**Hand-over note: welding robot for stiffened panels**

I visited a contract welding company that builds and runs its own lines in shipyards and bridge works. They want 60 stations a year of one product: a gantry-mounted MAG welding robot arm with eight axes in all. Their fitters install and maintain it, so it should come apart into pieces that a hall crane can handle.

- **Work:** one-off panels up to 10 m long. They lie 450 mm above the floor, from 1.0 to 3.5 m off the track's centre line, with webs up to 550 mm high. Trolleys enter from the long side away from the track, so that side must stay open. No operator should have to teach seams.
- **Travel:** at least 10 m along the panel at 500 mm/s, and 1.3 m across it at 150 mm/s.
- **Tool:** 6 kg on the wrist. Up to 500 A, water-cooled, with 1.2 mm wire from a 520 mm drum that travels along. The wire should stay within 0.5 mm of the seam.
- **Hall:** the bay is 18 m long and the crane hook passes at 4.2 m. The concrete floor is up to 15 mm out of level; no pits, but drilling is allowed. Complete station 7.5 t at most, without the panel.
- **Supply:** 400 V three-phase, shielding gas and compressed air at one point beside the track.
- **Surroundings:** two shifts, spatter, grinding dust, 5 to 40 °C. Robot safety to ISO 10218; the customer builds the fence.
- **Cost:** works cost of 150,000 euros, welding equipment included.

Our shop saws, cuts, folds, welds, mills, turns and hobs. We have regular suppliers for castings in iron, aluminium and bronze, forgings, mouldings, extrusions, sheet pressings, springs, heat treatment, grinding, coating, drives and controls.

---

Masses of unbuilt pieces are estimates, to be weighed on the first machine. Distances across the machine are from the track's centre line.

## Reaching over an open-sided panel

1. **One rail and an overhanging boom.** A floor arm of 2 m reach misses the far edge at 3.5 m. A portal needs a second track of about 3.4 t, which takes the station to some 10 t and blocks the trolleys' side. So a carriage carries a column and a fixed boom, and a six-axis arm hangs from a slide below the boom.

2. **No lifting axis.** The shoulder is 2,560 mm above the floor. With the wire upright on the plate, the wrist centre is 627 mm above the seam (685 cos 30° + 68 sin 30°), or 1,483 mm below the shoulder. The links stretch to 760 + √(200² + 1,075²) = 1,853 mm. That leaves 160 + √(1,853² − 1,483²) = 1,270 mm sideways from the first arm axis, which travels from 1,450 to 2,990 mm. The far edge needs 510 mm, plus 283 mm when the torch leans back.

3. **Stiffness sizes the boxes.** The boom is 420 × 360 mm in 10 mm plate; the column is 400 × 420 mm in 12 mm. Slide and arm weigh about 430 kg. At full outreach they bend the boom 0.3 mm (PL³/3EI over 2,375 mm), and the column's lean adds about 1 mm. Over the slide's stroke the sag changes by about 1 mm, twice the allowed error. Thicker plate costs mass, so a seam sensor on the torch corrects it. A line scanner on the slide finds the seams first, which also removes teaching.

## A straight track without a long mill

4. **Five bed sections of 2,940 mm.** The buffers take 2 × 1,265 mm, so 14,700 mm of bed gives 12,170 mm of travel. Four sections would give 9,230 mm, which is too short. The equipment deck passes over the end stop by 455 mm instead of lengthening the bed.

5. **Bedded seats, for cost.** Milling a long welded bed needs a large machine. We mill short seat strips instead, clamp them to a master frame and bed them in resin on the finished weldments. The boom uses the same method. Four guide rails a side lie on five sections, so a rail bridges every splice.

6. **Feet that push and hold.** Boom, slide and arm tip the carriage with about 21 kN·m. Over the 580 mm gauge that is a 36 kN couple, against 15 kN of weight a side: 51 kN down in front and 21 kN up behind. Each of the 30 feet therefore has a hollow M30 jack with ±10 mm of travel, an M16 bolt through it, and four floor anchors.

7. **Rack drives on both travels.** A 75 mm pinion and 20:1 gearbox turn 18.6 N·m into about 9,000 N after losses. Moving 3,000 kg at 1 m/s² takes 3,000 N plus friction. At 500 mm/s the motor turns at 2,550 rpm. The slide has the same pinion behind 40:1 and gives 4,600 N. That is far more than its 430 kg needs, but the motor frame is common with J1 and J2.

## An arm that hangs, with the hose through its wrist

8. **Torque, axis by axis.** The worst case is the arm stretched level with 6 kg, its centre 190 mm beyond the flange. Moving masses are taken as upper arm 45, elbow 25, forearm 16 and wrist 5 kg.

| Axis | Needed | Rated | Peak |
|---|---|---|---|
| J1, 0 to 180°/s in 0.5 s | 141 kg·m² × 6.3 rad/s² = 890 N·m | 760 | 2,200 |
| J2, holding | 9.81 × (45×0.38 + 25×0.9 + 16×1.5 + 11×2.05) = 850 N·m | 950 | 2,500 |
| J3, holding | 9.81 × (25×0.15 + 16×0.75 + 11×1.28) = 290 N·m | 400 | 1,000 |
| J4, J5, holding | 9.81 × (5×0.06 + 6×0.3) = 21 N·m | 62, 33 | 185, 73 |
| J6, load 70 mm off axis | 9.81 × 6 × 0.07 = 4 N·m | 22 | 50 |

J1 exceeds its rating only during that ramp, within its peak. J1 to J3 have cycloidal reducers with their own main bearings; J4 and J5 have strain-wave units with crossed rollers. J6 has a right-angle stage and a spur pair, and its flange turns in a crossed roller bearing.

9. **Iron near the shoulder, aluminium beyond.** Base, turret and upper arm are ductile iron for stiffness. Elbow, forearm and wrist are A356, because their mass acts at the longest levers.

10. **Wrist motors in the fork.** Motors at the wrist would block the hose and load J5. Two 200 W motors lie behind the wrist and drive it by belts. The 38 mm hose passes a 40 mm liner through the flange. J5 also turns the J6 input, which the controller compensates.

11. **Lines.** Supply lines follow the carriage in a 200 mm radius energy chain, and a second chain serves the slide. The arm's harness passes through J1, loops outside J2 and J3, and sends the wrist leads through J4. The torch hose hangs from a spring balancer.

## Making 60 a year

- **Bed, carriage, column and boom:** sawn sections and laser- or plasma-cut S355 and S235, folded where a bend saves a seam, then MAG-welded. Dowel holes are reamed after welding.
- **Arm castings:** sand-cast, since 60 a year repay patterns but not metal dies. Shapes have draft, mostly 1.5°, and milling is kept to joint faces, seats and bores.
- **Gears:** hobbed from tempered 42CrMo4, so no quench warps them. The small J6 pinion is hardened afterwards. The rack pinions are case-hardened 16MnCr5.
- **Sleeves and flanges:** turned, with seal tracks and bearing seats ground.
- **Bought:** motors with brakes and absolute encoders, reducers, guides, racks, chains, torch, power source, sensors and controls.

## Assembly and service

1. Set and level the bed, dowel and bolt its splices, then fit guides and rack.
2. Run on the blocks, fit the carriage and set the pinion's mesh by its slotted plate.
3. Fit the rail end stops; erect column and boom, then fit the slide and its stops.
4. Hang turret and base under the slide, then add J2, upper arm, elbow, forearm and wrist.
5. Fit torch, scanner, feeder, cabinets and lines; calibrate at the two-pin zero marks.

The rail pinion lifts out with its gearbox. A hatch in the arm's base carries the encoder battery. J1 to J3 have grease ports.

## Check against the brief

- **Travel:** met, 12.17 m along and 1.54 m across.
- **Speeds:** met by motor speed, 2,550 of 3,000 rpm and 1,530 of 4,500 rpm.
- **No teaching:** scanner and seam sensor are fitted; finding every seam without help is to be tested.
- **Panel area:** both edges are within reach. Torch access in corners beside 550 mm webs is to be tested.
- **6 kg payload:** to be tested. On the estimated masses, without the harness, J2 has only about 10 % over its holding torque, so the arm must be weighed; if the margin is gone, J2 needs a larger motor and reducer.
- **0.5 mm at the seam:** to be tested with the sensor running. J1's hobbed pair alone allows about 0.16 mm at full reach (0.2/90/36.75 × 2,700 mm). Each arcminute of lost motion in its reducer adds 0.79 mm, more than the limit, so the play of all joints must be summed from the suppliers' data before release.
- **500 A:** power source and torch are rated for it; heating of the long current leads is to be tested. Their copper section must first be worked out for the duty at 40 °C; the model has leads of 20 mm outside diameter out and 18 mm back.
- **Wire drum:** met, the hoop is 594 mm inside.
- **Height and bay:** met, 3.66 m and about 15.8 m with the operator's post. The stretched arm can sweep 17.6 m (12.17 + 2 × 2.70) of the 18 m, so its safe limits must be set to leave room for the fence.
- **Mass:** 6.6 t by estimate; to be weighed. Column, boom and each bed section come to about 550 to 720 kg for the crane.
- **Uneven floor:** met, 20 mm of total adjustment.
- **Open side:** met; nothing of the machine stands on the floor beyond the panel. Feeder and torch hose can overhang it.
- **Supply:** met at 400 V; gas and air have their own lines in the rail chain.
- **Safety:** two-channel stop, brakes on all axes, and hard stops on rail, slide and J1 to J3. Assessment to ISO 10218 is still to be done.
- **Surroundings:** sealed gear rooms and covered belts; life in dust and spatter is to be tested. Floor guides and rack need covers, which aren't in the model yet. Two-shift life of guides and reducers, and the equipment's ratings at 5 and 40 °C, are still to be worked out.
- **Cost:** not costed; the parts list must be priced against the 150,000 euros. Bedded strips, folded weldments, sand patterns and bought drives serve it.

**Known weak spots:** the free torch hose must be watched in every arm posture; its path and bend radii are to be worked out before the first machine runs. Some spare leads for commissioning cross moving joints and must be untied before the axes run; they must come off before hand-over.

design.py (build123d, millimetres) builds the pieces and their assembly, and ends with product, the parts list, where each made piece names the folder of its shop programs. Its other words: bodies: what moves as one, the first standing still; joins: how the copies of a body hold; joints: a tree, each at 0 in the pose drawn; stops: copies that meet at the end of a range; couples: gears, screws, belts and cables; cables: drawn only; order: each copy with the way it comes from, and how far; show: about six seconds of the product at work; stands: false if it is held, hung or bolted down; mounted: what a wall, door or bench holds; beside: lies by the product; yearly: how many are made in a year; spec: the ratings, loads, sizes and flows of such a product; drives: what moves each axis; tools: tool points with their payload. Part 1 of 7:

FILE: design.py
"""Eight-axis cantilever welding robot: floor rail, column, boom, slide and an inverted six-axis hollow-wrist arm."""
import math
from bisect import bisect
from collections import namedtuple
from functools import cache
from itertools import accumulate

from build123d import *


HOME = Location()
FLIP = Rot(180, 0, 0)
ALONG_X = Location(Plane.YZ)
ALONG_Y = Rot(-90, 0, 0)
UPRIGHT = Rot(90, 0, 0)
SIDES = (-1, 1)


def ring(pitch_circle, count, start=0, at=HOME):
    return spread(pitch_circle, [start + 360 * k / count for k in range(count)], at)


def spread(pitch_circle, angles, at=HOME):
    return [at * Rot(0, 0, a) * Pos(pitch_circle / 2, 0, 0) for a in angles]


def grid(xs, ys, z=0, turn=HOME):
    return [Pos(x, y, z) * turn for x in xs for y in ys]


class Screws:
    """One pattern of screws on each of the frames. A place is under the head, z pointing out; grip is what the screw passes before its thread."""

    def __init__(self, size, length, grip, pattern, *frames):
        self.size, self.length, self.grip, self.pattern, self.frames = size, length, grip, pattern, frames or (HOME,)
        self.places = [frame * p for frame in self.frames for p in pattern]

    def seen_from(self, frame):
        return self.pattern if frame is None else [frame.inverse() * self.frames[0] * p for p in self.pattern]


# Metric threads: pitch, clearance hole, counterbore, ISO 4762 head and key
Metric = namedtuple("Metric", "pitch hole sink head key")
METRIC = {3: Metric(0.5, 3.4, 6.5, 5.5, 2.5), 4: Metric(0.7, 4.5, 8, 7, 3), 5: Metric(0.8, 5.5, 10, 8.5, 4), 6: Metric(1, 6.6, 11, 10, 5),
          8: Metric(1.25, 9, 15, 13, 6), 10: Metric(1.5, 11, 18, 16, 8), 12: Metric(1.75, 13.5, 20, 18, 10), 14: Metric(2, 15.5, 24, 21, 12),
          16: Metric(2, 17.5, 26, 24, 14), 20: Metric(2.5, 22, 40, 30, 17), 30: Metric(1.5, 33, 50, 45, 22)}
# DIN 6885 keys by shaft diameter: width, height above the shaft
KEYS = {8: (2, 0.8), 11: (4, 1.5), 14: (5, 2), 19: (6, 2.5), 22: (6, 2.5), 32: (10, 3), 35: (10, 3), 45: (5, 1.5)}
KEY_ROOM = 0.3
PLAY, WIDE_PLAY = 0.04, 0.16  # off the shaft of a pilot: in a bored seat, and in a milled one over 100
RUN = 0.1  # between the fixed and the turning part of a bought unit
SHRUNK = {8: 0.015, 11: 0.025, 14: 0.025, 32: 0.04, 45: 0.04}  # interference of a hub that is put on warm, by its shaft: twice IT6
SLEEVE_FIT, RING_FIT = 0.08, 0.01  # interference of a turned sleeve, and of a bearing ring
DiamondPin = namedtuple("DiamondPin", "head_d head_l shank_d shank_l")  # its shank is wider than its head, so the piece that it clocks shuts it in
PIN_FIT, PIN_SUNK, PIN_ROOM = 0.02, 0.2, 0.5  # the shank's interference, how far its step lies under the face, and how much deeper its hole is
Gland = namedtuple("Gland", "pilot cord")  # an O-ring in a step round a pilot
SQUEEZE = 0.2
LEAD_IN = 0.5
DRAFT = 1.5

SLIDE_X = 2450
J1, J2, J3, J4, J5, J6 = -29, 67, -57, -6, 83, -60
RANGES = {"J1": (-165, 165), "J2": (-135, 80), "J3": (-75, 163), "J4": (-180, 180), "J5": (-130, 130), "J6": (-360, 360)}
POSE = dict(zip(RANGES, (J1, J2, J3, J4, J5, J6)))
SHOULDER_DROP, SHOULDER_OUT, UPPER_LENGTH, ELBOW_OFFSET, FORE_LENGTH, FLANGE_OUT = 480, 160, 760, 200, 1075, 110

# ---- Bed
SECTION, SECTIONS, BED_MID = 2940, 5, -90  # a section is 28 hole pitches of the guide, and 24 of the rack
BED = [Pos(0, BED_MID + (k - (SECTIONS - 1) / 2) * SECTION, 0) for k in range(SECTIONS)]
BED_ENDS = [Pos(0, BED_MID, 0) * Rot(0, 0, a) * Pos(0, -SECTIONS * SECTION / 2, 0) for a in (0, 180)]
BOTH_WAYS = [HOME, Rot(0, 0, 180)]
BEAM_W, BEAM_H, BEAM_WALL, BEAM_X, BEAM_Z = 100, 200, 8, 220, 160
BED_HALF, BED_INSIDE = BEAM_X + BEAM_W / 2, BEAM_X - BEAM_W / 2
END_PLATE_T, END_STOP_T = 20, 30
TIE_W, TIE_H, TIE_WALL, TIE_Z, TIE_YS = 100, 150, 6, 170, (-1100, 0, 1100)
TOP_W, TOP_T, TOP_X, SEAT_T = 180, 20, 255, 5
BED_TOP = BEAM_Z + BEAM_H / 2 + TOP_T + SEAT_T
BED_COVER_L, BED_COVER_T = 2500, 3
SPLICE_HOLES = grid((-100, 100), (BEAM_Z - 45, BEAM_Z + 45))
DOWEL_D, DOWEL_L, SPLICE_DOWELS = 16, 40, grid((-135, 135), [BEAM_Z])
FOOT_YS = (-1360, 0, 1360)
FEET = [section * way * Pos(BED_HALF, y, 0) for section in BED for way in BOTH_WAYS for y in FOOT_YS]
FOOT_W, FOOT_PLATE_T, STIRRUP_T, STIRRUP_L, SOLE_T, PAD_T, JACK_OUT = 160, 10, 12, 120, 20, 25, 75
# A hollow jack screw levels each foot by 10 either way, and a bolt through it holds the foot down, midway between the pad's four anchors
JACK_D, JACK_L, JACK_THREAD, JACK_NUT_H, JACK_TRAVEL = 30, 80, 66, 15, 10
STIRRUP_Z = PAD_T + JACK_TRAVEL
SOLES = [foot * Pos(JACK_OUT, 0, STIRRUP_Z + STIRRUP_T) for foot in FEET]
PAD_L, PAD_W, ANCHOR_D, ANCHOR_HOLES = 230, 208, 16, grid((JACK_OUT - 85, JACK_OUT + 85), (-70, 70))
OPERATOR_POST = BED_ENDS[0] * Pos(-720, -400, 0)  # behind the bed, out of the arm's reach

# ---- Ball guides HG45 and HG35, and straight racks. Bed and boom are too long for the mill, so their guides lie against the shoulders
# of milled seat strips; after all welding, these are clamped to a master frame and bedded on the weldment in levelling resin
Guide = namedtuple("Guide", "width height block_w block_l block_h gap pitch")
GUIDE_45, GUIDE_35 = Guide(45, 38, 86, 139, 70, 9.5, 105), Guide(34, 29, 70, 112, 55, 7.5, 80)
GAUGE, SHOULDER_H, RAILS_A_SIDE = 580, 5, 4  # four rails on five sections: a rail bridges every splice
RAIL_L = SECTIONS * SECTION / RAILS_A_SIDE
RAILS = [Pos(s * GAUGE / 2, BED_MID + (k - (RAILS_A_SIDE - 1) / 2) * RAIL_L, BED_TOP) for k in range(RAILS_A_SIDE) for s in SIDES]
RAIL_BLOCKS = grid((-GAUGE / 2, GAUGE / 2), (-350, 105, 560), BED_TOP)
RACK_MODULE, RACK_W, RACK_BACK, RACK_HOLE_LINE, RACK_LINE = 3, 29, 26, 14, 178
RACK_PITCH = math.pi * RACK_MODULE
PINION_TEETH, PINION_W, PINION_BORE = 25, 26, 32
PINION_R = RACK_MODULE * PINION_TEETH / 2
RAIL_DRIVE_X, RAIL_DRIVE_Y = RACK_LINE - PINION_R, -345
RAIL_RACK = Pos(RACK_LINE, RAIL_DRIVE_Y, BED_TOP) * Rot(0, 0, 90)
# Eight screws hold a length of 104 teeth, which is 0.18 longer than their pitches: the lengths come numbered, butted with a gauge rack and drilled as one run
RAIL_RACK_TEETH, RACK_SCREW_PITCH = (-675, 677), SECTION / 24
PINION_GUARD_D, PINION_GUARD_WALL, GUARD_GAP = 139.7, 4, 4
LIMIT_T, LIMIT_GAP, LIMIT_LEAD, FLAG_L, RAIL_FLAG_X = 12, 4, 15, 80, 228  # a limit sensor meets its flag before the buffer

# ---- Carriage and what rides on it
PLATE_T, DRIVE_PLATE_T = 40, 20
UNDER_CARRIAGE = GUIDE_45.block_h - SHOULDER_H
CARRIAGE_Z = BED_TOP + UNDER_CARRIAGE + PLATE_T
CARRIAGE_HALF, CARRIAGE_Y0, CARRIAGE_Y1 = 350, -650, 680
CARRIAGE = Pos(0, 0, CARRIAGE_Z - PLATE_T)
TUBE_W, TUBE_H, TUBE_WALL = 100, 120, 5
TUBE_Z, DECK_Z = CARRIAGE_Z + TUBE_H / 2, CARRIAGE_Z + TUBE_H
BUFFER_ARM_Y0, BUFFER_ARM_Y1, BUFFER_CAP_T, BUFFER_D, BUFFER_L = 290, 1160, 15, 100, 90
RAIL_HALF_TRAVEL = SECTIONS * SECTION / 2 - BUFFER_ARM_Y1 - BUFFER_CAP_T - BUFFER_L
RAIL_RANGE = [BED_MID + s * RAIL_HALF_TRAVEL for s in SIDES]
RAIL_LIMIT = CARRIAGE * Pos(RAIL_FLAG_X, 0, 0) * FLIP
RAIL_FLAGS = grid([RAIL_FLAG_X], [end + s * (FLAG_L / 2 - LIMIT_LEAD) for s, end in zip(SIDES, RAIL_RANGE)], BED_TOP + SHOULDER_H)
DECK_HALF, DECK_Y0, DECK_Y1, DECK_T, DECK_BEAM_X, DECK_CORNER = 380, 300, 1720, 8, 195, 110
RIM_H, RIM_T = 120, 3
PLINTH_Y0, PLINTH_H, PLINTH_T, PLINTH_HALF = 605, 170, 8, 370
PLINTH = Pos(0, PLINTH_Y0, DECK_Z + DECK_T)
PLINTH_TOP = DECK_Z + DECK_T + PLINTH_H
WELDER, WELDER_SIZE = Pos(60, 815, PLINTH_TOP), (550, 370, 700)
CONTROLLER, CONTROLLER_SIZE, RISER_H, CABINET_SIZE = Pos(-20, 1350, PLINTH_TOP), (650, 590, 830), 172, (620, 540, 350)
DRUM_TRAY, DRUM_TRAY_T, DRUM_RING_D, DRUM_RING_H, DRUM_BEAM_L = Pos(-800, -480, DECK_Z), 8, 600, 150, 1100
RING_LUGS, RING_LUG_T = spread(DRUM_RING_D, (60, 120, 240, 300), DRUM_TRAY * Pos(0, 0, DRUM_TRAY_T)), 8
CLEANER, CLEANER_SHELF_T, CLEANER_SHELF_L = Pos(0, -760, 600), 8, 270
GUARD = Pos(335, -640, CARRIAGE_Z)

# ---- Column and boom
COLUMN_BACK, COLUMN_FRONT, COLUMN_TOE, COLUMN_HEAD, COLUMN_T = -220, 180, 250, 555, 12
HALF_WIDTH = 210
COLUMN_FOOT_T, JOINT_FLANGE_T, BOOM_Z = 30, 20, 3155
COLUMN_Z0, COLUMN_Z1 = CARRIAGE_Z + COLUMN_FOOT_T, BOOM_Z - 2 * JOINT_FLANGE_T
COLUMN_H = COLUMN_Z1 - COLUMN_Z0
COLUMN = Pos(0, 0, COLUMN_Z0)
BACK_PLATE = COLUMN * Pos(COLUMN_BACK, 0, 0) * ALONG_X
COLUMN_FACE = [(COLUMN_TOE, 0), (COLUMN_FRONT, 500), (COLUMN_FRONT, 1780), (COLUMN_HEAD, COLUMN_H)]
COLUMN_BEND_R, COLUMN_HOLE, COLUMN_HOLE_D, COVER_THREAD = 40, (-20, 2545), 115, 6
COLUMN_INLET_Z = 260
COLUMN_RIBS = (560, 1130, 1700)
JOINT_X0, JOINT_X1, JOINT_HALF = -255, 615, 285
JOINT_BOLTS = grid([-200 + 193 * k for k in range(5)], (-252, 252))
JOINT_DOWELS, COLUMN_DOWELS = grid((-152, 524), [252]), [Pos(-265, -100), Pos(290, 100)]
GUSSET_XS, GUSSET_T = [-104 + 193 * k for k in range(4)], 12
BOOM_X0, BOOM_X1, BOOM_SEAM, BOOM_KINK, BOOM_H, NOSE_H, BOOM_T = -935, 3245, 2650, 2895, 360, 280, 10
BOOM_INSIDE = 2 * (HALF_WIDTH - BOOM_T)
NOSE_SLOPE = math.degrees(math.atan2(BOOM_H - NOSE_H, BOOM_X1 - BOOM_KINK))
BOOM_SIDE = Pos(0, BOOM_T - HALF_WIDTH, BOOM_Z) * UPRIGHT
BOOM_RIBS = (-220, 545, 1300, 2000, 2700)
BOSS_XS, BOSS_Z = (-466, 1081), 3387
PAD_X0, PAD_X1, GUIDE_PAD_W, GUIDE_PAD_T, SLIDE_GAUGE = 630, 3235, 60, 15, 300
STOP_X0, STOP_X1, STOP_L, STOP_W, STOP_H, BUMPER_L, BUMPER_DROP = 1280, 3160, 70, 50, 57, 20, 46
SLIDE_RAIL_L = STOP_X1 - STOP_X0 - 10
UNDER = Rot(0, 0, 90) * Rot(0, 180, 0)
PAD_Z = BOOM_Z - GUIDE_PAD_T
GUIDE_Z = PAD_Z - SEAT_T
SLIDE_YS = (-SLIDE_GAUGE / 2, SLIDE_GAUGE / 2)
SLIDE_RAILS = grid([(STOP_X0 + STOP_X1) / 2], SLIDE_YS, GUIDE_Z, UNDER)
BLOCK_SPAN, STRIKER_X, STRIKER_W = 140, 140, 20
SLIDE_RANGE = [stop - SLIDE_X - s * (BUMPER_L + STRIKER_X + STRIKER_W / 2) for s, stop in zip(SIDES, (STOP_X0, STOP_X1))]
SLIDE_BLOCKS = grid((SLIDE_X - BLOCK_SPAN / 2, SLIDE_X + BLOCK_SPAN / 2), SLIDE_YS, GUIDE_Z, UNDER)
STOPS = grid([STOP_X0], SLIDE_YS, PAD_Z, FLIP) + grid([STOP_X1], SLIDE_YS, PAD_Z, Rot(0, 180, 0))
SLIDE_RACK_Z, SLIDE_RACK_TEETH = 3164, (-64, 117)
SLIDE_RACK = Location(Plane((SLIDE_X, -HALF_WIDTH, SLIDE_RACK_Z), (-1, 0, 0), (0, -1, 0)))
SKIRT_X0, SKIRT_L, SKIRT_T, LEDGE_W, LEDGE_T = 1205, 1980, 2, 30, 10
LEDGE = Pos(SKIRT_X0, -HALF_WIDTH, SLIDE_RACK_Z + RACK_BACK + LEDGE_T) * Rot(0, 0, -90)

# ---- Slide and what it carries, from the middle of the arm's foot
SLIDE_Z = GUIDE_Z - GUIDE_35.block_h - PLATE_T
SLIDE = Pos(SLIDE_X, 0, SLIDE_Z)
SLIDE_BACK, SLIDE_FRONT, SLIDE_NEAR, SLIDE_FAR = -210, 235, -255, 210
STRIKERS = [SLIDE * at for at in grid((-STRIKER_X, STRIKER_X), SLIDE_YS, PLATE_T)]
BRACKET_T = 20
BRACKET = SLIDE * Pos(0, SLIDE_NEAR, 0) * UPRIGHT
SLIDE_DRIVE_UP = SLIDE_RACK_Z - PINION_R - SLIDE_Z
JUNCTION_BOX, JUNCTION_SIZE = BRACKET * Pos(132, 65, BRACKET_T), (116, 180, 110)
LUBRICATOR = JUNCTION_BOX * Pos(0, JUNCTION_SIZE[1] / 2, JUNCTION_SIZE[2] / 2) * ALONG_Y
POST_W, POST_WALL, POST_H, SCANNER_ARM_L = 60, 4, 385, 400
POST = BRACKET * Pos(240, 46, BRACKET_T + POST_W / 2)
SCANNER_FLANGE_T = 6
SCANNER_ARM = POST * Pos(0, POST_H - POST_W / 2 - 5, POST_W / 2 + 2 * SCANNER_FLANGE_T)
SCANNER, SCANNER_SIZE = SCANNER_ARM * Pos(-POST_W / 2, -42, 10), (52, 88, 750)
EXTRUSION, SLOT_LINE, SLOT_SINK, OUTRIGGER_Y0, OUTRIGGER_Y1 = 80, 22, 12, -505, 655
OUTRIGGER = SLIDE * Pos(SLIDE_FRONT + EXTRUSION / 2, 0, 0)
PIVOT, PIVOT_PLATE_T = OUTRIGGER * Pos(0, -440, -EXTRUSION / 2) * FLIP, 12
POLE_D, POLE_WALL, POLE_BACK, POLE_L, POLE_DROP, POLE_TURN = 30, 4, 80, 1000, 118, 16
POLE = OUTRIGGER * Pos(0, -440, -EXTRUSION / 2 - POLE_DROP) * Rot(0, 0, POLE_TURN)
STAY_D, STAY_RISE, STAY_CLAMP_X, BALANCER_X = 12, 45, 250, 905
HOSE_D, ROPE_D, SADDLE_EYE = 38, 2, 48
SADDLE = POLE * Pos(1010, -10, -457) * Rot(0, 0, 28)
ROPE_STOP = POLE * Pos(966, -6, -318) * Rot(0, -25, 0)
SPARE_CLIP = SLIDE * Pos(390, 160, -224) * Rot(0, -36, 0)
FEEDER, FEEDER_PAD_T = OUTRIGGER * Pos(EXTRUSION / 2, 520, 0) * ALONG_X, 6

# ---- The cables' way to the slide, behind the boom. In tray and towing bracket x runs away from the boom and y toward the column
TRAY_X0, TRAY_X1, TRAY_Z, TRAY_W, TRAY_H, TRAY_T, TRAY_FLAG_H = 1120, 3100, 3210, 164, 50, 3, 95
TRAY = Pos(0, HALF_WIDTH, TRAY_Z) * Rot(0, 0, 90)
CHAIN_R, CHAIN_MID, CHAIN_FIXED_X, CHAIN_BEND_X = 200, 84, 2140, 2690  # 7.7 diameters of the thickest cable; 630 MPa in the 1.2 mm wire
Lane = namedtuple("Lane", "d across up", defaults=[0])
TRUNK_LANE, SLIDE_LANE, WIRE_LANE, OIL_LANE = Lane(26, -43), Lane(20, -18), Lane(12, 45), Lane(4, 54.5)
WELD_LANES = Lane(20, 4), Lane(10, 20, -7), Lane(10, 20, 7), Lane(10, 32, -7), Lane(10, 32, 7)  # current, feeder control, gas, water out, water back
TOW_X, TOW_W, TOW_T = -60, 100, 8
TOW = SLIDE * Pos(TOW_X, SLIDE_FAR, 0) * Rot(0, 0, 90)
TOW_OUT, TOW_TOP = TRAY_W + LIMIT_GAP + LIMIT_T, TRAY_Z + 2 * CHAIN_R - SLIDE_Z
TRAY_CLAMP, TOW_CLAMP = TRAY * Pos(CHAIN_MID, -CHAIN_FIXED_X, 0), TOW * Pos(CHAIN_MID, 0, TOW_TOP)
SLIDE_LIMIT = TOW * Pos(TOW_OUT, 0, TRAY_Z + TRAY_FLAG_H - 17 - SLIDE_Z) * Rot(0, -90, 0)
WIRE_CLIPS = [Pos(COLUMN_BACK, 120, z) * Rot(0, -90, 0) for z in (1300, 2000)]

# ---- The supply's way to the carriage, in a trough behind the bed
TROUGH_X, TROUGH_Y0, TROUGH_Z, TROUGH_L, TROUGH_W, TROUGH_H, TROUGH_T, FLAT_ARM_T = -600, 700, 95, 2200, 230, 50, 3, 15
TROUGHS = grid([TROUGH_X], [TROUGH_Y0 + TROUGH_L * (k + 0.5) for k in range(3)], TROUGH_Z)
TROUGH_ARMS = [trough * Pos(0, s * 750) for trough in TROUGHS for s in SIDES]
TOWING_ARM, RAIL_BEND_Y = Pos(TROUGH_X, 1150, TROUGH_Z + 2 * CHAIN_R), 4230
RAIL_CHAIN_AT = TROUGH_ARMS[0] * Rot(0, 0, 180)
MAINS_LANE, RETURN_LANE, GAS_LANE, AIR_LANE, SAFETY_LANE = RAIL_LANES = Lane(26, -42), Lane(18, -12), Lane(10, 10), Lane(10, 26), Lane(12, 46)

Chain = namedtuple("Chain", "width height pitch end_w lower upper lanes")
RAIL_CHAIN = Chain(140, 68, 95, 200, RAIL_BEND_Y - TROUGH_ARMS[0].position.Y, RAIL_BEND_Y - TOWING_ARM.position.Y, RAIL_LANES)
SLIDE_CHAIN = Chain(136, 52, 56, 140, CHAIN_BEND_X - CHAIN_FIXED_X, CHAIN_BEND_X - SLIDE_X - TOW_X, (TRUNK_LANE, SLIDE_LANE, *WELD_LANES, WIRE_LANE, OIL_LANE))
CHAIN_CHEEK, CHAIN_BAR, CHAIN_END = 10, 7, 15

# ---- The arm's links. From the shoulder on, x runs along a link and z along the axis that it swings about
TURRET = SLIDE * Rot(0, 0, J1)
SHOULDER_AT = Pos(SHOULDER_OUT, 0, -SHOULDER_DROP) * ALONG_Y
SHOULDER = TURRET * SHOULDER_AT
UPPER = SHOULDER * Rot(0, 0, 90 + J2)
UPPER_END = Pos(UPPER_LENGTH, 0, 0)
ELBOW_AT = Pos(0, -ELBOW_OFFSET, 0)
ELBOW = UPPER * UPPER_END * Rot(0, 0, J3 - 90) * ELBOW_AT.inverse()
FORE = ELBOW * Rot(J4, 0, 0)
WRIST_AT = Pos(FORE_LENGTH, 0, 0)
FORK_END = FORE * WRIST_AT
WRIST = FORK_END * Rot(0, 0, J5)
ROLL, TWIST, HAND = ELBOW * ALONG_X, FORE * ALONG_X, WRIST * ALONG_X
SPINDLE = HAND * Rot(0, 0, J6)
TOOL = SPINDLE * Pos(0, 0, FLANGE_OUT)

# ---- Bought drives. Their flange is z = 0 and their shaft points to +z
# The strain-wave units have their catalogue bolt circles; the cycloidal ones are ordered with flanges to these sizes
Servo = namedtuple("Servo", "frame pilot pitch_circle screw flange shaft shaft_l stator_l brake_l encoder_l")
SERVO_180 = Servo(180, 114.3, 200, 12, 16, 35, 70, 108, 42, 38)
SERVO_130 = Servo(130, 110, 145, 8, 12, 22, 55, 135, 48, 36)
SERVO_80 = Servo(80, 70, 90, 6, 8, 19, 35, 95, 32, 24)
SERVO_60 = Servo(60, 50, 70, 5, 6, 14, 30, 70, 30, 22)
SERVO_WRIST = Servo(60, 50, 70, 5, 6, 11, 30, 52, 28, 20)
MOTOR_PILOT_H, SHAFT_SHOULDER, SHOULDER_STEP = 3, 4, 4
# The pinions of J1 and J4 slide onto their keyed shafts, so no press loads the motors' bearings. They stand past the shaft's end, and a screw and washer clamp them to their spacer
HUB_PLAY, HUB_OVERHANG, END_WASHER_T = PLAY / 2, 1, 4
Planetary = namedtuple("Planetary", "frame pilot pitch_circle flange length shaft_l motor motor_turn")
RAIL_GEARBOX = Planetary(142, 130, 165, 20, 205, CARRIAGE_Z + DRIVE_PLATE_T - BED_TOP - 3, SERVO_180, 135)
SLIDE_GEARBOX = Planetary(115, 110, 130, 16, 130, 63, SERVO_130, 180)
RAIL_DRIVE = Pos(RAIL_DRIVE_X, RAIL_DRIVE_Y, CARRIAGE_Z + DRIVE_PLATE_T) * FLIP
SLIDE_DRIVE = BRACKET * Pos(0, SLIDE_DRIVE_UP, BRACKET_T) * Rot(0, 0, 90) * FLIP
RAIL_MOTOR = RAIL_DRIVE * Pos(0, 0, -RAIL_GEARBOX.length) * Rot(0, 0, RAIL_GEARBOX.motor_turn)
SLIDE_MOTOR = SLIDE_DRIVE * Pos(0, 0, -SLIDE_GEARBOX.length) * Rot(0, 0, SLIDE_GEARBOX.motor_turn)

# ---- J1, in depths below the arm's foot
BASE_W, BASE_FLANGE_T, BASE_R, BASE_WALL, BASE_H, BASE_BOLT_SPAN, BASE_DOWEL_SPAN = 410, 22, 196, 10, 163, 330, 350
BASE_FLOOR, BASE_FLOOR_D, J1_OUTPUT_FACE, TURRET_TOP = 92, 340, 110, 165
BASE_PAD_OUT, BASE_PORT_DEPTH, BASE_PORT_D = 206, 55, 44
BASE_PORT = Pos(-BASE_PAD_OUT, 0, -BASE_PORT_DEPTH) * Rot(0, -90, 0)
BASE_PADS = [HOME, Rot(0, 0, -90)]
HATCH_AT, HATCH_T, HATCH_WINDOW = Pos(0, BASE_PAD_OUT, -BASE_PORT_DEPTH) * ALONG_Y, 6, (-54, 54, -31, 31, 8)
HATCH = SLIDE * HATCH_AT
BASE_DOWELS = [Pos(s * BASE_DOWEL_SPAN / 2, s * 125, 0) for s in SIDES]  # a round dowel places the arm, and a diamond pin clocks it
BASE_DOWEL, BASE_DOWEL_OUT, BASE_PIN = (12, 30), 14, DiamondPin(12, 14, 16, 16)
J1_FLANGE_D, J1_FLANGE_T, J1_SPIGOT_D, J1_SPIGOT_H, J1_OUTPUT_D, J1_HUB_D = 250, 22, 199, 20, 176, 70
J1_MODULE, J1_PINION_TEETH, J1_WHEEL_TEETH, J1_WHEEL_TOP, J1_WHEEL_W = 2, 25, 90, 196, 16
J1_OFFSET = J1_MODULE * (J1_PINION_TEETH + J1_WHEEL_TEETH) / 2
J1_CHAMBER_D, J1_CHAMBER_FLOOR, J1_CUP_BOTTOM, J1_MOTOR_FACE, J1_PINION_AT = 192, 216, 238, 247, 24
J1_PINION_W, J1_WASHER_D, J1_SCREW_ROOM_D, J1_SCREW_ROOM_END = SERVO_130.shaft_l + HUB_OVERHANG - J1_PINION_AT, 32, 44, 70
J1_MOTOR_AT = Pos(-J1_OFFSET, 0, -J1_MOTOR_FACE) * Rot(0, 0, 180)
J1_MOTOR = TURRET * J1_MOTOR_AT
J1_SEAL, J1_PINION_ROOM_D = (60, 75, 8), 76
BEARING_6814, J1_BEARING_ROOM = (70, 90, 10), 11  # under the J1 wheel; its outer ring floats
J1_SEAL_TOP = J1_CHAMBER_FLOOR + J1_BEARING_ROOM
BOARD_SIZE, BOARD_HOLES, STANDOFF_H = (100, 56), grid((-44, 44), (-22, 22)), 10
BOARD = HATCH * FLIP * Pos(0, 0, STANDOFF_H)
J1_GLAND, PLUG_SIZE = Gland(J1_SPIGOT_D, 2), 10
# Grease goes in under the wheel, rises through the reducer, and leaves above it by a hose to the relief valve; the second lower port drains
J1_PORTS = [Pos(x, y, -J1_CUP_BOTTOM) * FLIP for x, y in ((65, -40), (-15, 70))]
J1_GALLERY_D, J1_GALLERY_H, VENT_RISE = 120, 2, 22
J1_OUTLET, J1_VALVE = Rot(0, 0, 45) * Pos(54, 0, -BASE_FLOOR), Rot(0, 0, 60) * Pos(BASE_R + 3, 0, VENT_RISE - BASE_FLOOR) * ALONG_X
SHIELD_Y, SHIELD_WALL, CLIP_RISE, CONDUIT_D, LEADS_D = 74, 8, 27, 34, 17
LEAD_CLIP_AT, CONDUIT_CLIP_AT = Pos(0, -SHIELD_Y, -310) * ALONG_Y * Rot(0, 0, 90), Pos(20, 188, -310) * ALONG_Y

# ---- J2 and J3, along their axes from the arm's middle plane
SEAM, SEAM_GAP, OUTPUT_FACE = 108, 4, 118
Cycloid = namedtuple("Cycloid", "flange_d pitch_circle body_d output_d back seat flange_t drum_r hub_top pocket_d motor motor_face ports")
J2_SIZE = Cycloid(208, 190, 170, 140, 48, 72, 22, 118, 185, 164, SERVO_130, -35, (30, 150))
J3_SIZE = Cycloid(159, 145, 128, 106, 56, 78, 18, 90, 178, 120, SERVO_80, -10, (135, 270))
HUB_FLOOR, HUB_PIP_D, CAP_T, CAP_LAND = 136, 30, 3, 12
J2_MOTOR = SHOULDER * Pos(0, 0, J2_SIZE.motor_face) * Rot(0, 0, -90)
J3_MOTOR = ELBOW * ELBOW_AT * Pos(0, 0, J3_SIZE.motor_face)

# ---- Sculpted links, as rows: along, from and to across, from and to high, fullness
TURRET_PLANE = Plane((0, 0, 0), (0, 0, -1), (0, -1, 0))
TURRET_ROWS = [(160, -184, 184, -184, 184, 2), (215, -204, 188, -184, 188, 2.2), (270, -208, 208, -160, 186, 2.4), (330, -180, 230, -112, 160, 3.1),
               (390, -120, 250, -104, 104, 4.2), (440, -50, 260, -102, 60, 4.6)]
TURRET_WALL, TURRET_HEM = 9, Plane((0, 0, -323), z_dir=(-0.3, -0.28, -1))
UPPER_MID, UPPER_WALL = 152, 7
UPPER_ROWS = [(10, -113, 113, 116, 180, 4), (110, -116, 88, 118, 192, 4), (250, -110, 66, 121, 206, 4.5), (450, -102, 60, 123, 210, 4.5),
              (630, -94, 62, 120, 196, 4), (750, -85, 82, 116, 174, 4)]
UPPER_WINDOWS, UPPER_WINDOW_D, UPPER_PAD_Z = grid((260, 520), (-22,)), 60, 214
NECK_ROWS = [(0, -284, -116, -8, 102, 5), (80, -256, -108, -12, 102, 4.5), (150, -192, -90, -28, 96, 4), (205, -148, -66, -42, 86, 3.5), (260, -110, -42, -46, 70, 3),
             (304, -77, -30, -28, 34, 2.5)]
NECK_WINDOW, NECK_WINDOW_D = Pos(132, -148, 0), 40
HOOD_ROWS = [(0, -50, 50, -104, 0, 2.2), (60, -54, 55, -107, 16, 2.3), (210, -58, 60, -112, 53, 2.6)]
BEAM_ROWS = [(350, -42, 42, -68, -18, 4), (400, -40, 40, -72, -22, 5), (540, -38, 40, -74, -26, 5), (650, -39, 42, -72, -24, 5), (692, -41, 42, -62, -20, 4)]
BEAM_WINDOWS, BEAM_WINDOW_D = grid((430, 600), (0,)), 30

# ---- J4, along the forearm from the elbow
BARREL_BACK, BARREL_FLOOR, J4_SEAT, BARREL_FRONT, BARREL_BORE = 200, 212, 274, 308, 146
J4_PILOT_D, J4_FLANGE_D, J4_FLANGE_T, J4_OUTPUT_D, J4_OUTPUT_FACE, J4_INPUT_D = 110, 142, 16, 118, 320, 45
J4_MODULE, J4_PINION_TEETH, J4_WHEEL_TEETH, J4_GEAR_AT, J4_GEAR_W = 1.5, 30, 42, 216, 13
J4_PINION_AT = J4_GEAR_AT - BARREL_BACK
J4_PINION_W, J4_WASHER_D, J4_PINION_ROOM_END = SERVO_60.shaft_l + HUB_OVERHANG - J4_PINION_AT, 22, 42
J4_OFFSET = J4_MODULE * (J4_PINION_TEETH + J4_WHEEL_TEETH) / 2
J4_MOTOR_AT = ALONG_X * Pos(0, -J4_OFFSET, BARREL_BACK) * Rot(0, 0, -90)
J4_MOTOR = ELBOW * J4_MOTOR_AT
J4_SEAL, J4_GLAND, HUB_WEB, HUB_RECESS_D = (32, 42, 7), Gland(J4_PILOT_D, 2), 10, 112
HUB_BORE = J4_SEAL[0] + 2  # the sleeve's seal track passes it untouched
FOREARM_BACK, FOREARM_FRONT, FOREARM_FLANGE_T, FORK_SPIGOT_D, HOSE_WAY_D = 342, 700, 17, 56, 40
BEAM_FREE = [90 + 50 * (k - 2.5) for k in range(6)]
LEAD_WAY, LEAD_WAY_D = Pos(44, -4, 0), 28  # its bush passes a motor's plug beside the other lead
BARREL_R, BARREL_COLLAR_R, FORK_RING_D, HOOD_WALL = 80, 87, 148, 4
ELBOW_BOX, ELBOW_BOX_TOP, BOX_FLOOR, BOX_ROOM = Pos(250, -50, 0), 184, 80, (-28, 32, -27, 27, 12)
BOX_PORT_Z, BOX_PORT_D, BOX_WALL = 142, 25, 18
BOX_PORT = ELBOW_BOX * Pos(BOX_ROOM[0], 0, BOX_PORT_Z) * Rot(0, -90, 0)
GLAND_THREAD, GLAND_AT, GLAND_KNEE, GLAND_L = 40, ELBOW_BOX * Pos(2, 0, ELBOW_BOX_TOP + CAP_T), Pos(0, 0, 22) * Rot(0, -45, 0), 38

# ---- J5 and J6, across the forearm and along the flange's axis
NEAR_WALL, NEAR_CHEEK, FAR_CHEEK, FAR_WALL = -93, -83, 70, 82
FORK_RING_FRONT, CHANNEL_FLOOR, CHANNEL_HALF, MOTOR_BOX_END = FOREARM_FRONT + 22, 8, 56, 928
Belt = namedtuple("Belt", "centres angle small large")
J5_BELT, J6_BELT = Belt(207, 15.5, 24, 36), Belt(288, 11, 24, 48)
BELT_PITCH, BELT_W, BELT_T, PULLEY_Z, PULLEY_W = 3, 9, 1.5, 9, 12
J5_SIDE_AT = WRIST_AT * Pos(0, 0, FAR_WALL) * Rot(0, 0, 180 - J5_BELT.angle)
J6_SIDE_AT = WRIST_AT * Pos(0, 0, NEAR_WALL) * Rot(0, 0, 180 - J6_BELT.angle) * FLIP
J5_SIDE, J6_SIDE = FORE * J5_SIDE_AT, FORE * J6_SIDE_AT
J5_MOTOR, J6_MOTOR = J5_SIDE * Pos(J5_BELT.centres, 0, 0), J6_SIDE * Pos(J6_BELT.centres, 0, 0)
MOTOR_PLATE_T, MOTOR_ROOM, MOTOR_ROOM_DEPTH = 6, 68, 160
COVER_HALF, COVER_TAIL, COVER_HIGH, COVER_LOW, COVER_WALL, COVER_EDGE_R = 42, 58, 38, 28, 4, 7
J5_COVER_R, J6_COVER_R = 58, 42
CUP_BACK, J5_SEAT, CUP_RIM, CUP_R, CUP_BORE = 28, 38, 68, 52, 92
J5_FLANGE_D, J5_FLANGE_T, J5_PILOT_D, J5_FIXED_D, J5_FIXED_FACE, J5_INPUT_D = 90, 12, 54, 70, 76, 14
LUG_OUT, LUG_IN, LUG_HALF, TRUNNION_D = -81, -28, 26, 26
J6_MODULE, J6_PINION_TEETH, J6_WHEEL_TEETH, J6_GEAR_AT, J6_GEAR_W = 1, 18, 90, 55, 14
J6_OFFSET = J6_MODULE * (J6_PINION_TEETH + J6_WHEEL_TEETH) / 2
BEVEL_AT = Pos(0, 0, -J6_OFFSET) * ALONG_X
BEVEL = WRIST * BEVEL_AT
BEVEL_D, BEVEL_TOP, BEVEL_NOSE, BEVEL_GAP, J6_SHAFT_D, J6_SHAFT_FLAT = 42, -26, 41, 0.2, 8, 3
BEVEL_END, J6_PINION_ROOM_D = BEVEL_NOSE + BEVEL_GAP, 24
J6_GLAND = Gland(J6_PINION_ROOM_D, 2.5)  # the sealed gearbox's nose squeezes it, and shuts the J6 gear room
HOUSING_TOP, HOUSING_FLOOR, HOUSING_RIM, HOUSING_R, HOUSING_BORE, PINION_ROOM_END = 44, 50, 92, 62, 94, 71
RACE_BACK, CAP_FRONT, CAP_D, SPINDLE_BACK, SPINDLE_BORE, LINER_D = 76, 106, 136, 72, 46, 45
CROSS_ROLLER, BEARING_6804, BEARING_688, J6_SEAL, J6_INNER_SEAL = (70, 100, 13), (20, 32, 7), (8, 16, 5), (75, 90, 8), (LINER_D, 55, 7)
RACE_FRONT, CLAMP_GAP = RACE_BACK + CROSS_ROLLER[2], 0.3  # cap and wheel stop this short, so that their screws clamp the bearing's rings
FLANGE_PILOT, FLANGE_RECESS, FLANGE_STEP, FLANGE_CIRCLE = 75, 57, 4.5, 67  # tool flange: 75 h7, 57 H7, 4 x M5 and 2 x 6 H7 on 67

# ---- Hard stops of J1 to J3: a sleeved pin on one link meets cast lugs on the other
STOP_PIN_D, STOP_PIN_L, STOP_PIN_STUD, STOP_PIN_THREAD, STOP_PIN_SEAT, STOP_LUG_T = 36, 30, 16, 20, 121, 24
J1_STOP_R, J2_STOP_R, J3_STOP_R, J3_STOP_ANGLE = 155, 141, 113, 165
J3_LUG_RELIEF = (212, 10, 44)  # under the lug that stands behind the barrel, where the cutter's holder passes
J1_STOP_PIN = Pos(J1_STOP_R, 0, -TURRET_TOP)
ARM_STOP_PINS = [Pos(J2_STOP_R, 0, STOP_PIN_SEAT) * FLIP, UPPER_END * Rot(0, 0, J3_STOP_ANGLE) * Pos(J3_STOP_R, 0, STOP_PIN_SEAT) * FLIP]


def radial(r, z, angle=0, at=HOME):
    return at * Rot(0, 0, angle) * Pos(r, 0, z) * ALONG_X


# ---- Zero marks: a hole on each side of every joint's seam; a two-pin gauge enters both at the joint's zero
MARK_D, MARK_DEPTH = 3.5, 3
ZERO_MARKS = {"base": [radial(BASE_R, -152, 90)], "turret": [radial(184, -172, 90), radial(J2_SIZE.drum_r, 92, 0, SHOULDER_AT)],
              "upper arm": [radial(J2_SIZE.drum_r, 124, -90), radial(J3_SIZE.drum_r, 124, 70, UPPER_END)],
              "elbow": [radial(J3_SIZE.drum_r, 98, 160, ELBOW_AT), radial(BARREL_R, 298, 0, ALONG_X)], "hub": [radial(BARREL_R - 1, 320)],
              "fork": [radial(J5_COVER_R, 76, -75, WRIST_AT)], "wrist": [radial(CUP_R, 60, -75)], "cap": [radial(CAP_D / 2, 99)], "adapter": [radial(44, 9)]}
J6_PORTS = [radial(HOUSING_R - 2, 62, angle, ALONG_X) for angle in (-10, 190)]

# ---- Torch, from the flange
ADAPTER_T, MOUNT_D, MOUNT_END, HOLDER_D, HOLDER_END = 18, 88, 94, 50, 160
NECK_D, NECK_WALL, NECK_START, NECK_STRAIGHT, NECK_R, NECK_BEND, NECK_TAIL = 26, 7, 110, 325, 80, 30, 35
NECK_END = TOOL * Pos(NECK_R, 0, NECK_START + NECK_STRAIGHT) * Rot(0, NECK_BEND, 0) * Pos(-NECK_R, 0, NECK_TAIL)
NOZZLE_L, STICK_OUT = 68, 12
WATER_D, WATER_WAYS = 3.5, grid([0], (-9.5, 9.5))  # out and back
SENSOR_CLAMP_Z, SENSOR_CLAMP_T, SENSOR_CLAMP_BACK, SENSOR_FACE, SHIELD_T = 134, 20, 37, 44, 2
SENSOR_CLAMP = TOOL * Pos(0, 0, SENSOR_CLAMP_Z)
SENSOR = SENSOR_CLAMP * Pos(24, SENSOR_FACE + SHIELD_T, 34) * ALONG_Y * Rot(0, 0, 45)


def pitched(length, pitch):
    """As many places at this pitch as a length holds, about its middle."""
    count = round(length / pitch + 0.25)
    return [(k - (count - 1) / 2) * pitch for k in range(count)]


def rack_holes(teeth, middle):
    return grid([middle + x for x in pitched(RACK_PITCH * (teeth[1] - teeth[0]), RACK_SCREW_PITCH)], [-RACK_HOLE_LINE], 20)


# ---- Screws: cap screws of class 12.9 and bolts of 10.9, all set with threadlocker
FOOT_BOLTS = Screws(16, 100, JACK_L, [Pos(JACK_OUT, 0, PAD_T + JACK_L)], *FEET)
RAIL_SCREWS = Screws(12, 45, 21 + SEAT_T, grid([0], pitched(RAIL_L, GUIDE_45.pitch), 21), *RAILS)
RAIL_RACK_SCREWS = Screws(8, 40, 20 + SEAT_T, rack_holes(RAIL_RACK_TEETH, BED_MID - RAIL_DRIVE_Y), RAIL_RACK)
RAIL_BLOCK_SCREWS = Screws(10, 40, 24, grid((-30, 30), (-30, 30), GUIDE_45.block_h + 24), *RAIL_BLOCKS)
COLUMN_BOLTS = Screws(20, 60, COLUMN_FOOT_T, grid((-258, 288), (-200, 0, 200)), COLUMN)
WELDER_SCREWS = Screws(8, 12, 4, grid((-286, 286), (-120, 120), 4), WELDER)
CONTROLLER_SCREWS = Screws(8, 12, 4, grid((-270, 270), (-313, 313), 4), CONTROLLER)
CLEANER_SCREWS = Screws(8, 20, 12, grid((-35, 35), (-115, 115), 12), CLEANER)
RING_SCREWS = Screws(10, 16, RING_LUG_T, [Pos(26, 0, RING_LUG_T)], *RING_LUGS)
SLIDE_RAIL_SCREWS = Screws(8, 35, 17 + SEAT_T, grid([0], pitched(SLIDE_RAIL_L, GUIDE_35.pitch), 17), *SLIDE_RAILS)
SLIDE_RACK_SCREWS = Screws(8, 30, 20, rack_holes(SLIDE_RACK_TEETH, 260), SLIDE_RACK)
SKIRT_SCREWS = Screws(5, 10, SKIRT_T, grid([LEDGE_W / 2], [90 + 600 * k for k in range(4)], SKIRT_T), LEDGE)
STOP_SCREWS = Screws(8, 60, 48, grid((-55, -32), [0], 48), *STOPS)
SLIDE_BLOCK_SCREWS = Screws(8, 40, 31, grid((-25, 25), (-25, 25), GUIDE_35.block_h + 31), *SLIDE_BLOCKS)
RAIL_GEARBOX_SCREWS = Screws(10, 25, 9, ring(RAIL_GEARBOX.pitch_circle, 4, 45, Pos(0, 0, 9)), RAIL_DRIVE)
DRIVE_PLATE_SCREWS = Screws(12, 40, DRIVE_PLATE_T, grid([88], (-55, 55), 0, FLIP) + grid((-55, 55), [95], 0, FLIP), RAIL_DRIVE)
SLIDE_GEARBOX_SCREWS = Screws(8, 25, 11, ring(SLIDE_GEARBOX.pitch_circle, 4, 45, Pos(0, 0, 11)), SLIDE_DRIVE)
STRIKER_SCREWS = Screws(8, 40, 31, grid([0], (-20, 20), -31, FLIP), *STRIKERS)
TOW_SCREWS = Screws(8, 20, TOW_T, grid([TOW_T], (-30, 30), PLATE_T / 2, ALONG_X), TOW)
TRAY_CLAMP_SCREWS = Screws(6, 12, TRAY_T, grid((-62, 62), [0], -TRAY_T, FLIP), TRAY_CLAMP)
TOW_CLAMP_SCREWS = Screws(6, 16, TOW_T, [Pos(0, 0, TRAY_T - TOW_T) * p for p in TRAY_CLAMP_SCREWS.pattern], TOW_CLAMP)
TROUGH_SCREWS = Screws(8, 16, TROUGH_T, grid((-85, 85), [0]), *TROUGH_ARMS[1:])
RAIL_CHAIN_SCREWS, TOWING_ARM_SCREWS = [Screws(8, 25, 10 + under, [Pos(0, 0, 10) * p for p in TROUGH_SCREWS.pattern], at) for under, at in ((TROUGH_T, TROUGH_ARMS[0]), (0, TOWING_ARM))]
RAIL_LIMIT_SCREWS, SLIDE_LIMIT_SCREWS = [Screws(4, 12, 7, grid([0], (-14, 14), 7), at) for at in (RAIL_LIMIT, SLIDE_LIMIT)]
EARTHS = BED_EARTH, CARRIAGE_EARTH, SLIDE_EARTH, TURRET_EARTH, ELBOW_EARTH, FORK_EARTH = [Screws(8, 10, 2, [Pos(0, 0, 2)], *lugs) for lugs in (
    [end * UPRIGHT * Pos(0, BEAM_Z, END_STOP_T) * Rot(0, 0, -90) for end in BED_ENDS], [PLINTH * Pos(-315, 330, PLINTH_H) * Rot(0, 0, 150)],
    [SLIDE * Pos(-170, SLIDE_FAR, PLATE_T / 2) * ALONG_Y * Rot(0, 0, 180)], [TURRET * Pos(-28, -SHIELD_Y, -275) * ALONG_Y],
    [ELBOW * ELBOW_BOX * Pos(-14, -12, BOX_FLOOR) * Rot(0, 0, 40)], [FORE * Pos(744, CHANNEL_FLOOR, 42) * UPRIGHT * Rot(0, 0, -90)])]
P_CLIP_SCREWS = Screws(4, 10, 2, [Pos(0, 11, 2)], FORK_EARTH.frames[0] * Pos(41, 0, 0))
BRACKET_SCREWS = Screws(10, 35, BRACKET_T, grid((-60, 0, 55, 210), [13], BRACKET_T), BRACKET)
JUNCTION_SCREWS = Screws(6, 25, 13, grid((-35, 35), (0, 60), -13, FLIP), JUNCTION_BOX)
LUBRICATOR_SCREWS = Screws(5, 12, 4, grid([-50], (-35, 35), 4), LUBRICATOR)
POST_SCREWS = Screws(10, 20, POST_WALL, grid([0], (25, 85), POST_WALL - POST_W / 2), POST)
SCANNER_SCREWS = Screws(6, 12, POST_WALL, [Pos(POST_WALL - POST_W / 2, -8, z) * ALONG_X for z in (130, 360)], SCANNER_ARM)
FLANGE_SCREWS = Screws(6, 20, 2 * SCANNER_FLANGE_T, grid((-43, 43), (-27, 27)), SCANNER_ARM)
OUTRIGGER_SCREWS = Screws(8, 80, EXTRUSION - SLOT_SINK, grid([EXTRUSION / 2 - SLOT_SINK], (-100, 0, 100), SLOT_LINE, ALONG_X), OUTRIGGER)
FEEDER_SCREWS = Screws(8, 90, EXTRUSION - SLOT_SINK + FEEDER_PAD_T, grid((-70, 70), [SLOT_LINE], SLOT_SINK - EXTRUSION, FLIP), FEEDER)
PIVOT_PLATE_SCREWS = Screws(8, 80, EXTRUSION - SLOT_SINK, grid([-SLOT_LINE], (-45, 45), SLOT_SINK - EXTRUSION, FLIP), PIVOT)
PIVOT_SCREWS = Screws(6, 16, 5, ring(40, 3, 0, Pos(0, 0, PIVOT_PLATE_T - 5) * FLIP), PIVOT)
BASE_BOLTS = Screws(16, 45, BASE_FLANGE_T - 2, grid(*[(-BASE_BOLT_SPAN / 2, BASE_BOLT_SPAN / 2)] * 2, 2 - BASE_FLANGE_T, FLIP), SLIDE)
CONNECTOR_SCREWS = Screws(5, 12, 4, grid((-20, 40), (-52, 52), 4), SLIDE * BASE_PORT)
BASE_CLIP_SCREWS = Screws(5, 12, 5, grid([0], (-37, 37), 5), SLIDE * Pos(-120, 0, -BASE_FLOOR))
WIRE_CLIP_SCREWS = Screws(5, 12, 5, BASE_CLIP_SCREWS.pattern, *WIRE_CLIPS)
LEAD_CLIP_SCREWS, CONDUIT_CLIP_SCREWS = [Screws(5, 12, 5, BASE_CLIP_SCREWS.pattern, TURRET * at) for at in (LEAD_CLIP_AT, CONDUIT_CLIP_AT)]
HATCH_SCREWS = Screws(4, 12, HATCH_T, grid((-60, 60), (-28, 28), HATCH_T), HATCH)
STANDOFFS = Screws(3, 6, 0, [p * Pos(0, 0, -STANDOFF_H) for p in BOARD_HOLES], BOARD)
BOARD_SCREWS = Screws(3, 6, 1.6, [p * Pos(0, 0, 1.6) for p in BOARD_HOLES], BOARD)
J1_OUTPUT_SCREWS = Screws(12, 35, J1_OUTPUT_FACE - BASE_FLOOR, ring(140, 8, 22.5, Pos(0, 0, -BASE_FLOOR)), SLIDE)
J1_SLEEVE_SCREWS = Screws(4, 12, 5, ring(78, 3, 0, Pos(0, 0, 5 - BASE_FLOOR)), SLIDE)

J1_CASE_SCREWS = Screws(12, 40, J1_FLANGE_T, ring(226, 8, 22.5, Pos(0, 0, J1_FLANGE_T - TURRET_TOP)), TURRET)
J1_WHEEL_SCREWS = Screws(5, 20, 11, ring(87, 6, 0, Pos(0, 0, -J1_WHEEL_TOP - 11) * FLIP), TURRET)
J2_CASE_SCREWS = Screws(8, 35, J2_SIZE.flange_t, ring(J2_SIZE.pitch_circle, 16, 0, Pos(0, 0, J2_SIZE.seat + J2_SIZE.flange_t)), SHOULDER)
J3_CASE_SCREWS = Screws(6, 30, J3_SIZE.flange_t, ring(J3_SIZE.pitch_circle, 12, 0, Pos(0, 0, J3_SIZE.seat + J3_SIZE.flange_t)), ELBOW * ELBOW_AT)
J2_OUTPUT_SCREWS = Screws(10, 35, HUB_FLOOR - OUTPUT_FACE, ring(112, 12, 0, Pos(0, 0, HUB_FLOOR)), UPPER)
J3_OUTPUT_SCREWS = Screws(8, 30, HUB_FLOOR - OUTPUT_FACE, ring(84, 9, 0, Pos(0, 0, HUB_FLOOR)), UPPER * UPPER_END)
J2_INPUT_SCREW = Screws(8, 90, 78, [Pos(0, 0, SERVO_130.shaft_l + 78)], J2_MOTOR)
J3_INPUT_SCREW = Screws(6, 80, 71, [Pos(0, 0, SERVO_80.shaft_l + 71)], J3_MOTOR)
J1_END_SCREW = Screws(8, 16, END_WASHER_T + HUB_OVERHANG, [Pos(0, 0, J1_PINION_AT + J1_PINION_W + END_WASHER_T)], J1_MOTOR)
J4_END_SCREW = Screws(5, 12, END_WASHER_T + HUB_OVERHANG, [Pos(0, 0, J4_PINION_AT + J4_PINION_W + END_WASHER_T)], J4_MOTOR)
CENTRE_SCREWS = {SERVO_130: J2_INPUT_SCREW, SERVO_80: J3_INPUT_SCREW, SERVO_60: J4_END_SCREW}  # into the shaft's DIN 332 centre thread
J2_CAP_SCREWS = Screws(4, 10, CAP_T, ring(J2_SIZE.pocket_d + CAP_LAND, 4, 45, Pos(0, 0, J2_SIZE.hub_top - 1)), UPPER)
J3_CAP_SCREWS = Screws(4, 10, CAP_T, ring(J3_SIZE.pocket_d + CAP_LAND, 4, 45, Pos(0, 0, J3_SIZE.hub_top - 1)), UPPER * UPPER_END)
CORE_COVERS = [UPPER * window * Pos(0, 0, UPPER_PAD_Z) for window in UPPER_WINDOWS]
CLIP_SCREWS = Screws(5, 16, CAP_T + 5, grid([0], (-37, 37), CAP_T + 5), CORE_COVERS[1])
CORE_COVER_SCREWS = Screws(5, 10, CAP_T, [p * Pos(0, 0, CAP_T - CLIP_SCREWS.grip) for p in CLIP_SCREWS.pattern], CORE_COVERS[0])
BOX_LID_SCREWS = Screws(4, 10, CAP_T, grid((-35, 40), (-27, 27), CAP_T), ELBOW * ELBOW_BOX * Pos(0, 0, ELBOW_BOX_TOP))
HOOD_SCREWS = Screws(4, 16, 8, [Pos(y, z, BARREL_BACK - 8) * FLIP for y, z in ((72, -20), (40, 58), (-38, 58))], ROLL)
J4_CASE_SCREWS = Screws(5, 25, J4_FLANGE_T, ring(132, 12, 15, Pos(0, 0, J4_SEAT + J4_FLANGE_T)), ROLL)
J4_OUTPUT_SCREWS = Screws(5, 20, HUB_WEB, ring(100, 16, 0, Pos(0, 0, J4_OUTPUT_FACE + HUB_WEB)), TWIST)
FOREARM_SCREWS = Screws(6, 25, 13, spread(128, BEAM_FREE, Pos(0, 0, FOREARM_BACK + 13)), TWIST)
FORK_SCREWS = Screws(6, 25, 13, [p * FLIP for p in spread(122, BEAM_FREE, Pos(0, 0, FOREARM_FRONT - 13))], TWIST)
MOTOR_PLATE_SCREWS = Screws(4, 14, MOTOR_PLATE_T, grid((-41, 41), (-18, 18), MOTOR_PLATE_T), J5_MOTOR, J6_MOTOR)
J5_COVER_SCREWS = Screws(4, 30, 22, grid((72, 138), [0], 22), J5_SIDE)
J6_COVER_SCREWS = Screws(4, 30, 22, grid((50, 218), [0], 22), J6_SIDE)
J5_OUTPUT_SCREWS = Screws(3, 20, J5_FLANGE_T, ring(84, 12, 15, Pos(0, 0, J5_SEAT + J5_FLANGE_T)), WRIST)
J5_FIXED_SCREWS = Screws(3, 12, 6, ring(62, 16, 0, Pos(0, 0, J5_FIXED_FACE + 6 - FAR_WALL)), J5_SIDE)
CARRIER_SCREWS = Screws(3, 10, 4, ring(99, 6, 30, Pos(0, 0, 4)), J5_SIDE)
TRUNNION_SCREWS = Screws(3, 10, 4, ring(38, 4, 45, Pos(0, 0, 4)), J6_SIDE)
BEVEL_SCREWS = Screws(3, 10, 4, ring(52, 4, 45, Pos(0, 0, BEVEL_TOP - 4) * FLIP), BEVEL)
WRIST_CAP_SCREWS = Screws(4, 16, 9, ring(112, 8, 22.5, Pos(0, 0, HOUSING_RIM + 9)), HAND)
J6_WHEEL_SCREWS = Screws(4, 25, SPINDLE_BACK - J6_GEAR_AT, ring(58, 8, 22.5, Pos(0, 0, J6_GEAR_AT) * FLIP), SPINDLE)
TOOL_SCREWS = Screws(5, 20, 12, ring(FLANGE_CIRCLE, 4, 0, Pos(0, 0, 12)), TOOL)
TOOL_DOWELS = ring(FLANGE_CIRCLE, 2, 45)  # the recess centres the torch, and a diamond pin in the first hole clocks it
TOOL_PIN = DiamondPin(4, 6, 6, 6.5)
MOUNT_SCREWS = Screws(4, 70, 62, ring(78, 4, 22.5, Pos(0, 0, ADAPTER_T + 62)), TOOL)
SENSOR_SCREWS = Screws(5, 25, 12 + SHIELD_T, [Pos(x, SENSOR_FACE - 12, SENSOR_CLAMP_T / 2) * UPRIGHT for x in (42, 58)], SENSOR_CLAMP)


def motor_screws(servo, length, *frames):
    return Screws(servo.screw, length, servo.flange, ring(servo.pitch_circle, 4, 45, Pos(0, 0, -servo.flange) * FLIP), *frames)


RAIL_MOTOR_SCREWS = motor_screws(SERVO_180, 35, RAIL_MOTOR)
SLIDE_MOTOR_SCREWS = motor_screws(SERVO_130, 25, SLIDE_MOTOR)
J1_MOTOR_SCREWS = motor_screws(SERVO_130, 25, J1_MOTOR)
J2_MOTOR_SCREWS = motor_screws(SERVO_130, 25, J2_MOTOR)
J3_MOTOR_SCREWS = motor_screws(SERVO_80, 16, J3_MOTOR)
J4_MOTOR_SCREWS = motor_screws(SERVO_60, 12, J4_MOTOR)
WRIST_MOTOR_SCREWS = motor_screws(SERVO_WRIST, 12, J5_MOTOR, J6_MOTOR)


# ================================================================ Features, which act on the part being built
CUT = Mode.SUBTRACT


def slip(d):
    return d - (PLAY if d <= 100 else WIDE_PLAY)


def each(at):
    return at if isinstance(at, (list, tuple)) else [at]


def outline(points):
    """A face through (x, y) corners; (x, y, r) is rounded."""
    face = Face(Wire.make_polygon([p[:2] for p in points]))
    for x, y, r in (p for p in points if len(p) > 2 and p[2]):
        face = face.fillet_2d(r, [face.vertices().sort_by_distance((x, y, 0))[0]])
    return face


def oblong(x0, x1, y0, y1, r=0):
    return outline([(x0, y0, r), (x1, y0, r), (x1, y1, r), (x0, y1, r)])


def prism(face, z0, z1):
    return Solid.extrude(Pos(0, 0, z0) * face, (0, 0, z1 - z0))


def cylinder(d, z0, z1):
    return Solid.make_cylinder(d / 2, abs(z1 - z0), Plane((0, 0, min(z0, z1))))


def spun(profile):
    """A solid about z from (radius, z) corners."""
    return Solid.revolve(UPRIGHT * outline(profile), 360, Axis.Z)


def put_on(solid, at=HOME, mode=Mode.ADD):
    add([place * solid for place in each(at)], mode=mode, clean=False)


def slab(face, z0, z1, at=HOME, mode=Mode.ADD):
    if isinstance(at, Location):
        extrude(at * Pos(0, 0, z0) * face, z1 - z0, dir=Plane(at).z_dir, mode=mode)
    else:
        put_on(prism(face, z0, z1), at, mode)


def block(x0, x1, y0, y1, z0, z1, r=0, at=HOME, mode=Mode.ADD):
    slab(oblong(x0, x1, y0, y1, r), z0, z1, at, mode)


def rod(d, z0, z1, at=HOME):
    add([place * cylinder(d, z0, z1) for place in each(at)])


def bore(d, z0, z1, at=HOME):
    put_on(cylinder(d, z0, z1), at, CUT)


def turned(profile, at=HOME, mode=Mode.ADD):
    put_on(spun(profile), at, mode)


def seat(d, depth, at=HOME):
    """A bore from the face z = 0 down, with its lead-in."""
    turned([(0, 0), (d / 2 + LEAD_IN, 0), (d / 2, -LEAD_IN), (d / 2, -depth), (0, -depth)], at, CUT)


def o_ring_bore(gland):
    return gland.pilot + 1


def gland_step(gland):
    """Its diameter and depth."""
    return o_ring_bore(gland) + 2 * gland.cord + 0.2, (1 - SQUEEZE) * gland.cord


def motor_gland(servo):
    return Gland(servo.pilot, 1.5)


def sealed_seat(gland, depth, at):
    """A seat with the step in which the flange squeezes its O-ring."""
    d, deep = gland_step(gland)
    bore(d, -deep, 0, at)
    seat(gland.pilot, depth - deep, at * Pos(0, 0, -deep))


def drilled(d, depth, at=HOME):
    turned([(0, 0), (d / 2, 0), (d / 2, -depth), (0, -depth - 0.3 * d)], at, CUT)


def tap_drill(size):
    return round(size - METRIC[size].pitch, 1)


def tap(size, depth, at=HOME):
    """A blind thread from the face z = 0 down, drilled two pitches deeper."""
    core, drill = tap_drill(size) / 2, depth + 2 * METRIC[size].pitch
    turned([(0, 0), (size / 2, 0), (size / 2, -depth), (core, -depth), (core, -drill), (0, -drill - 0.6 * core)], at, CUT)


def thread_depth(screws):
    return math.ceil(screws.length - screws.grip + 1.5 * METRIC[screws.size].pitch)


def tapped(screws, frame=None, through=0):
    """The threads that these screws go into, in the piece that stands at frame."""
    mouths = [p * Pos(0, 0, -screws.grip) for p in screws.seen_from(frame)]
    bore(screws.size, -through, 0, mouths) if through else tap(screws.size, thread_depth(screws), mouths)
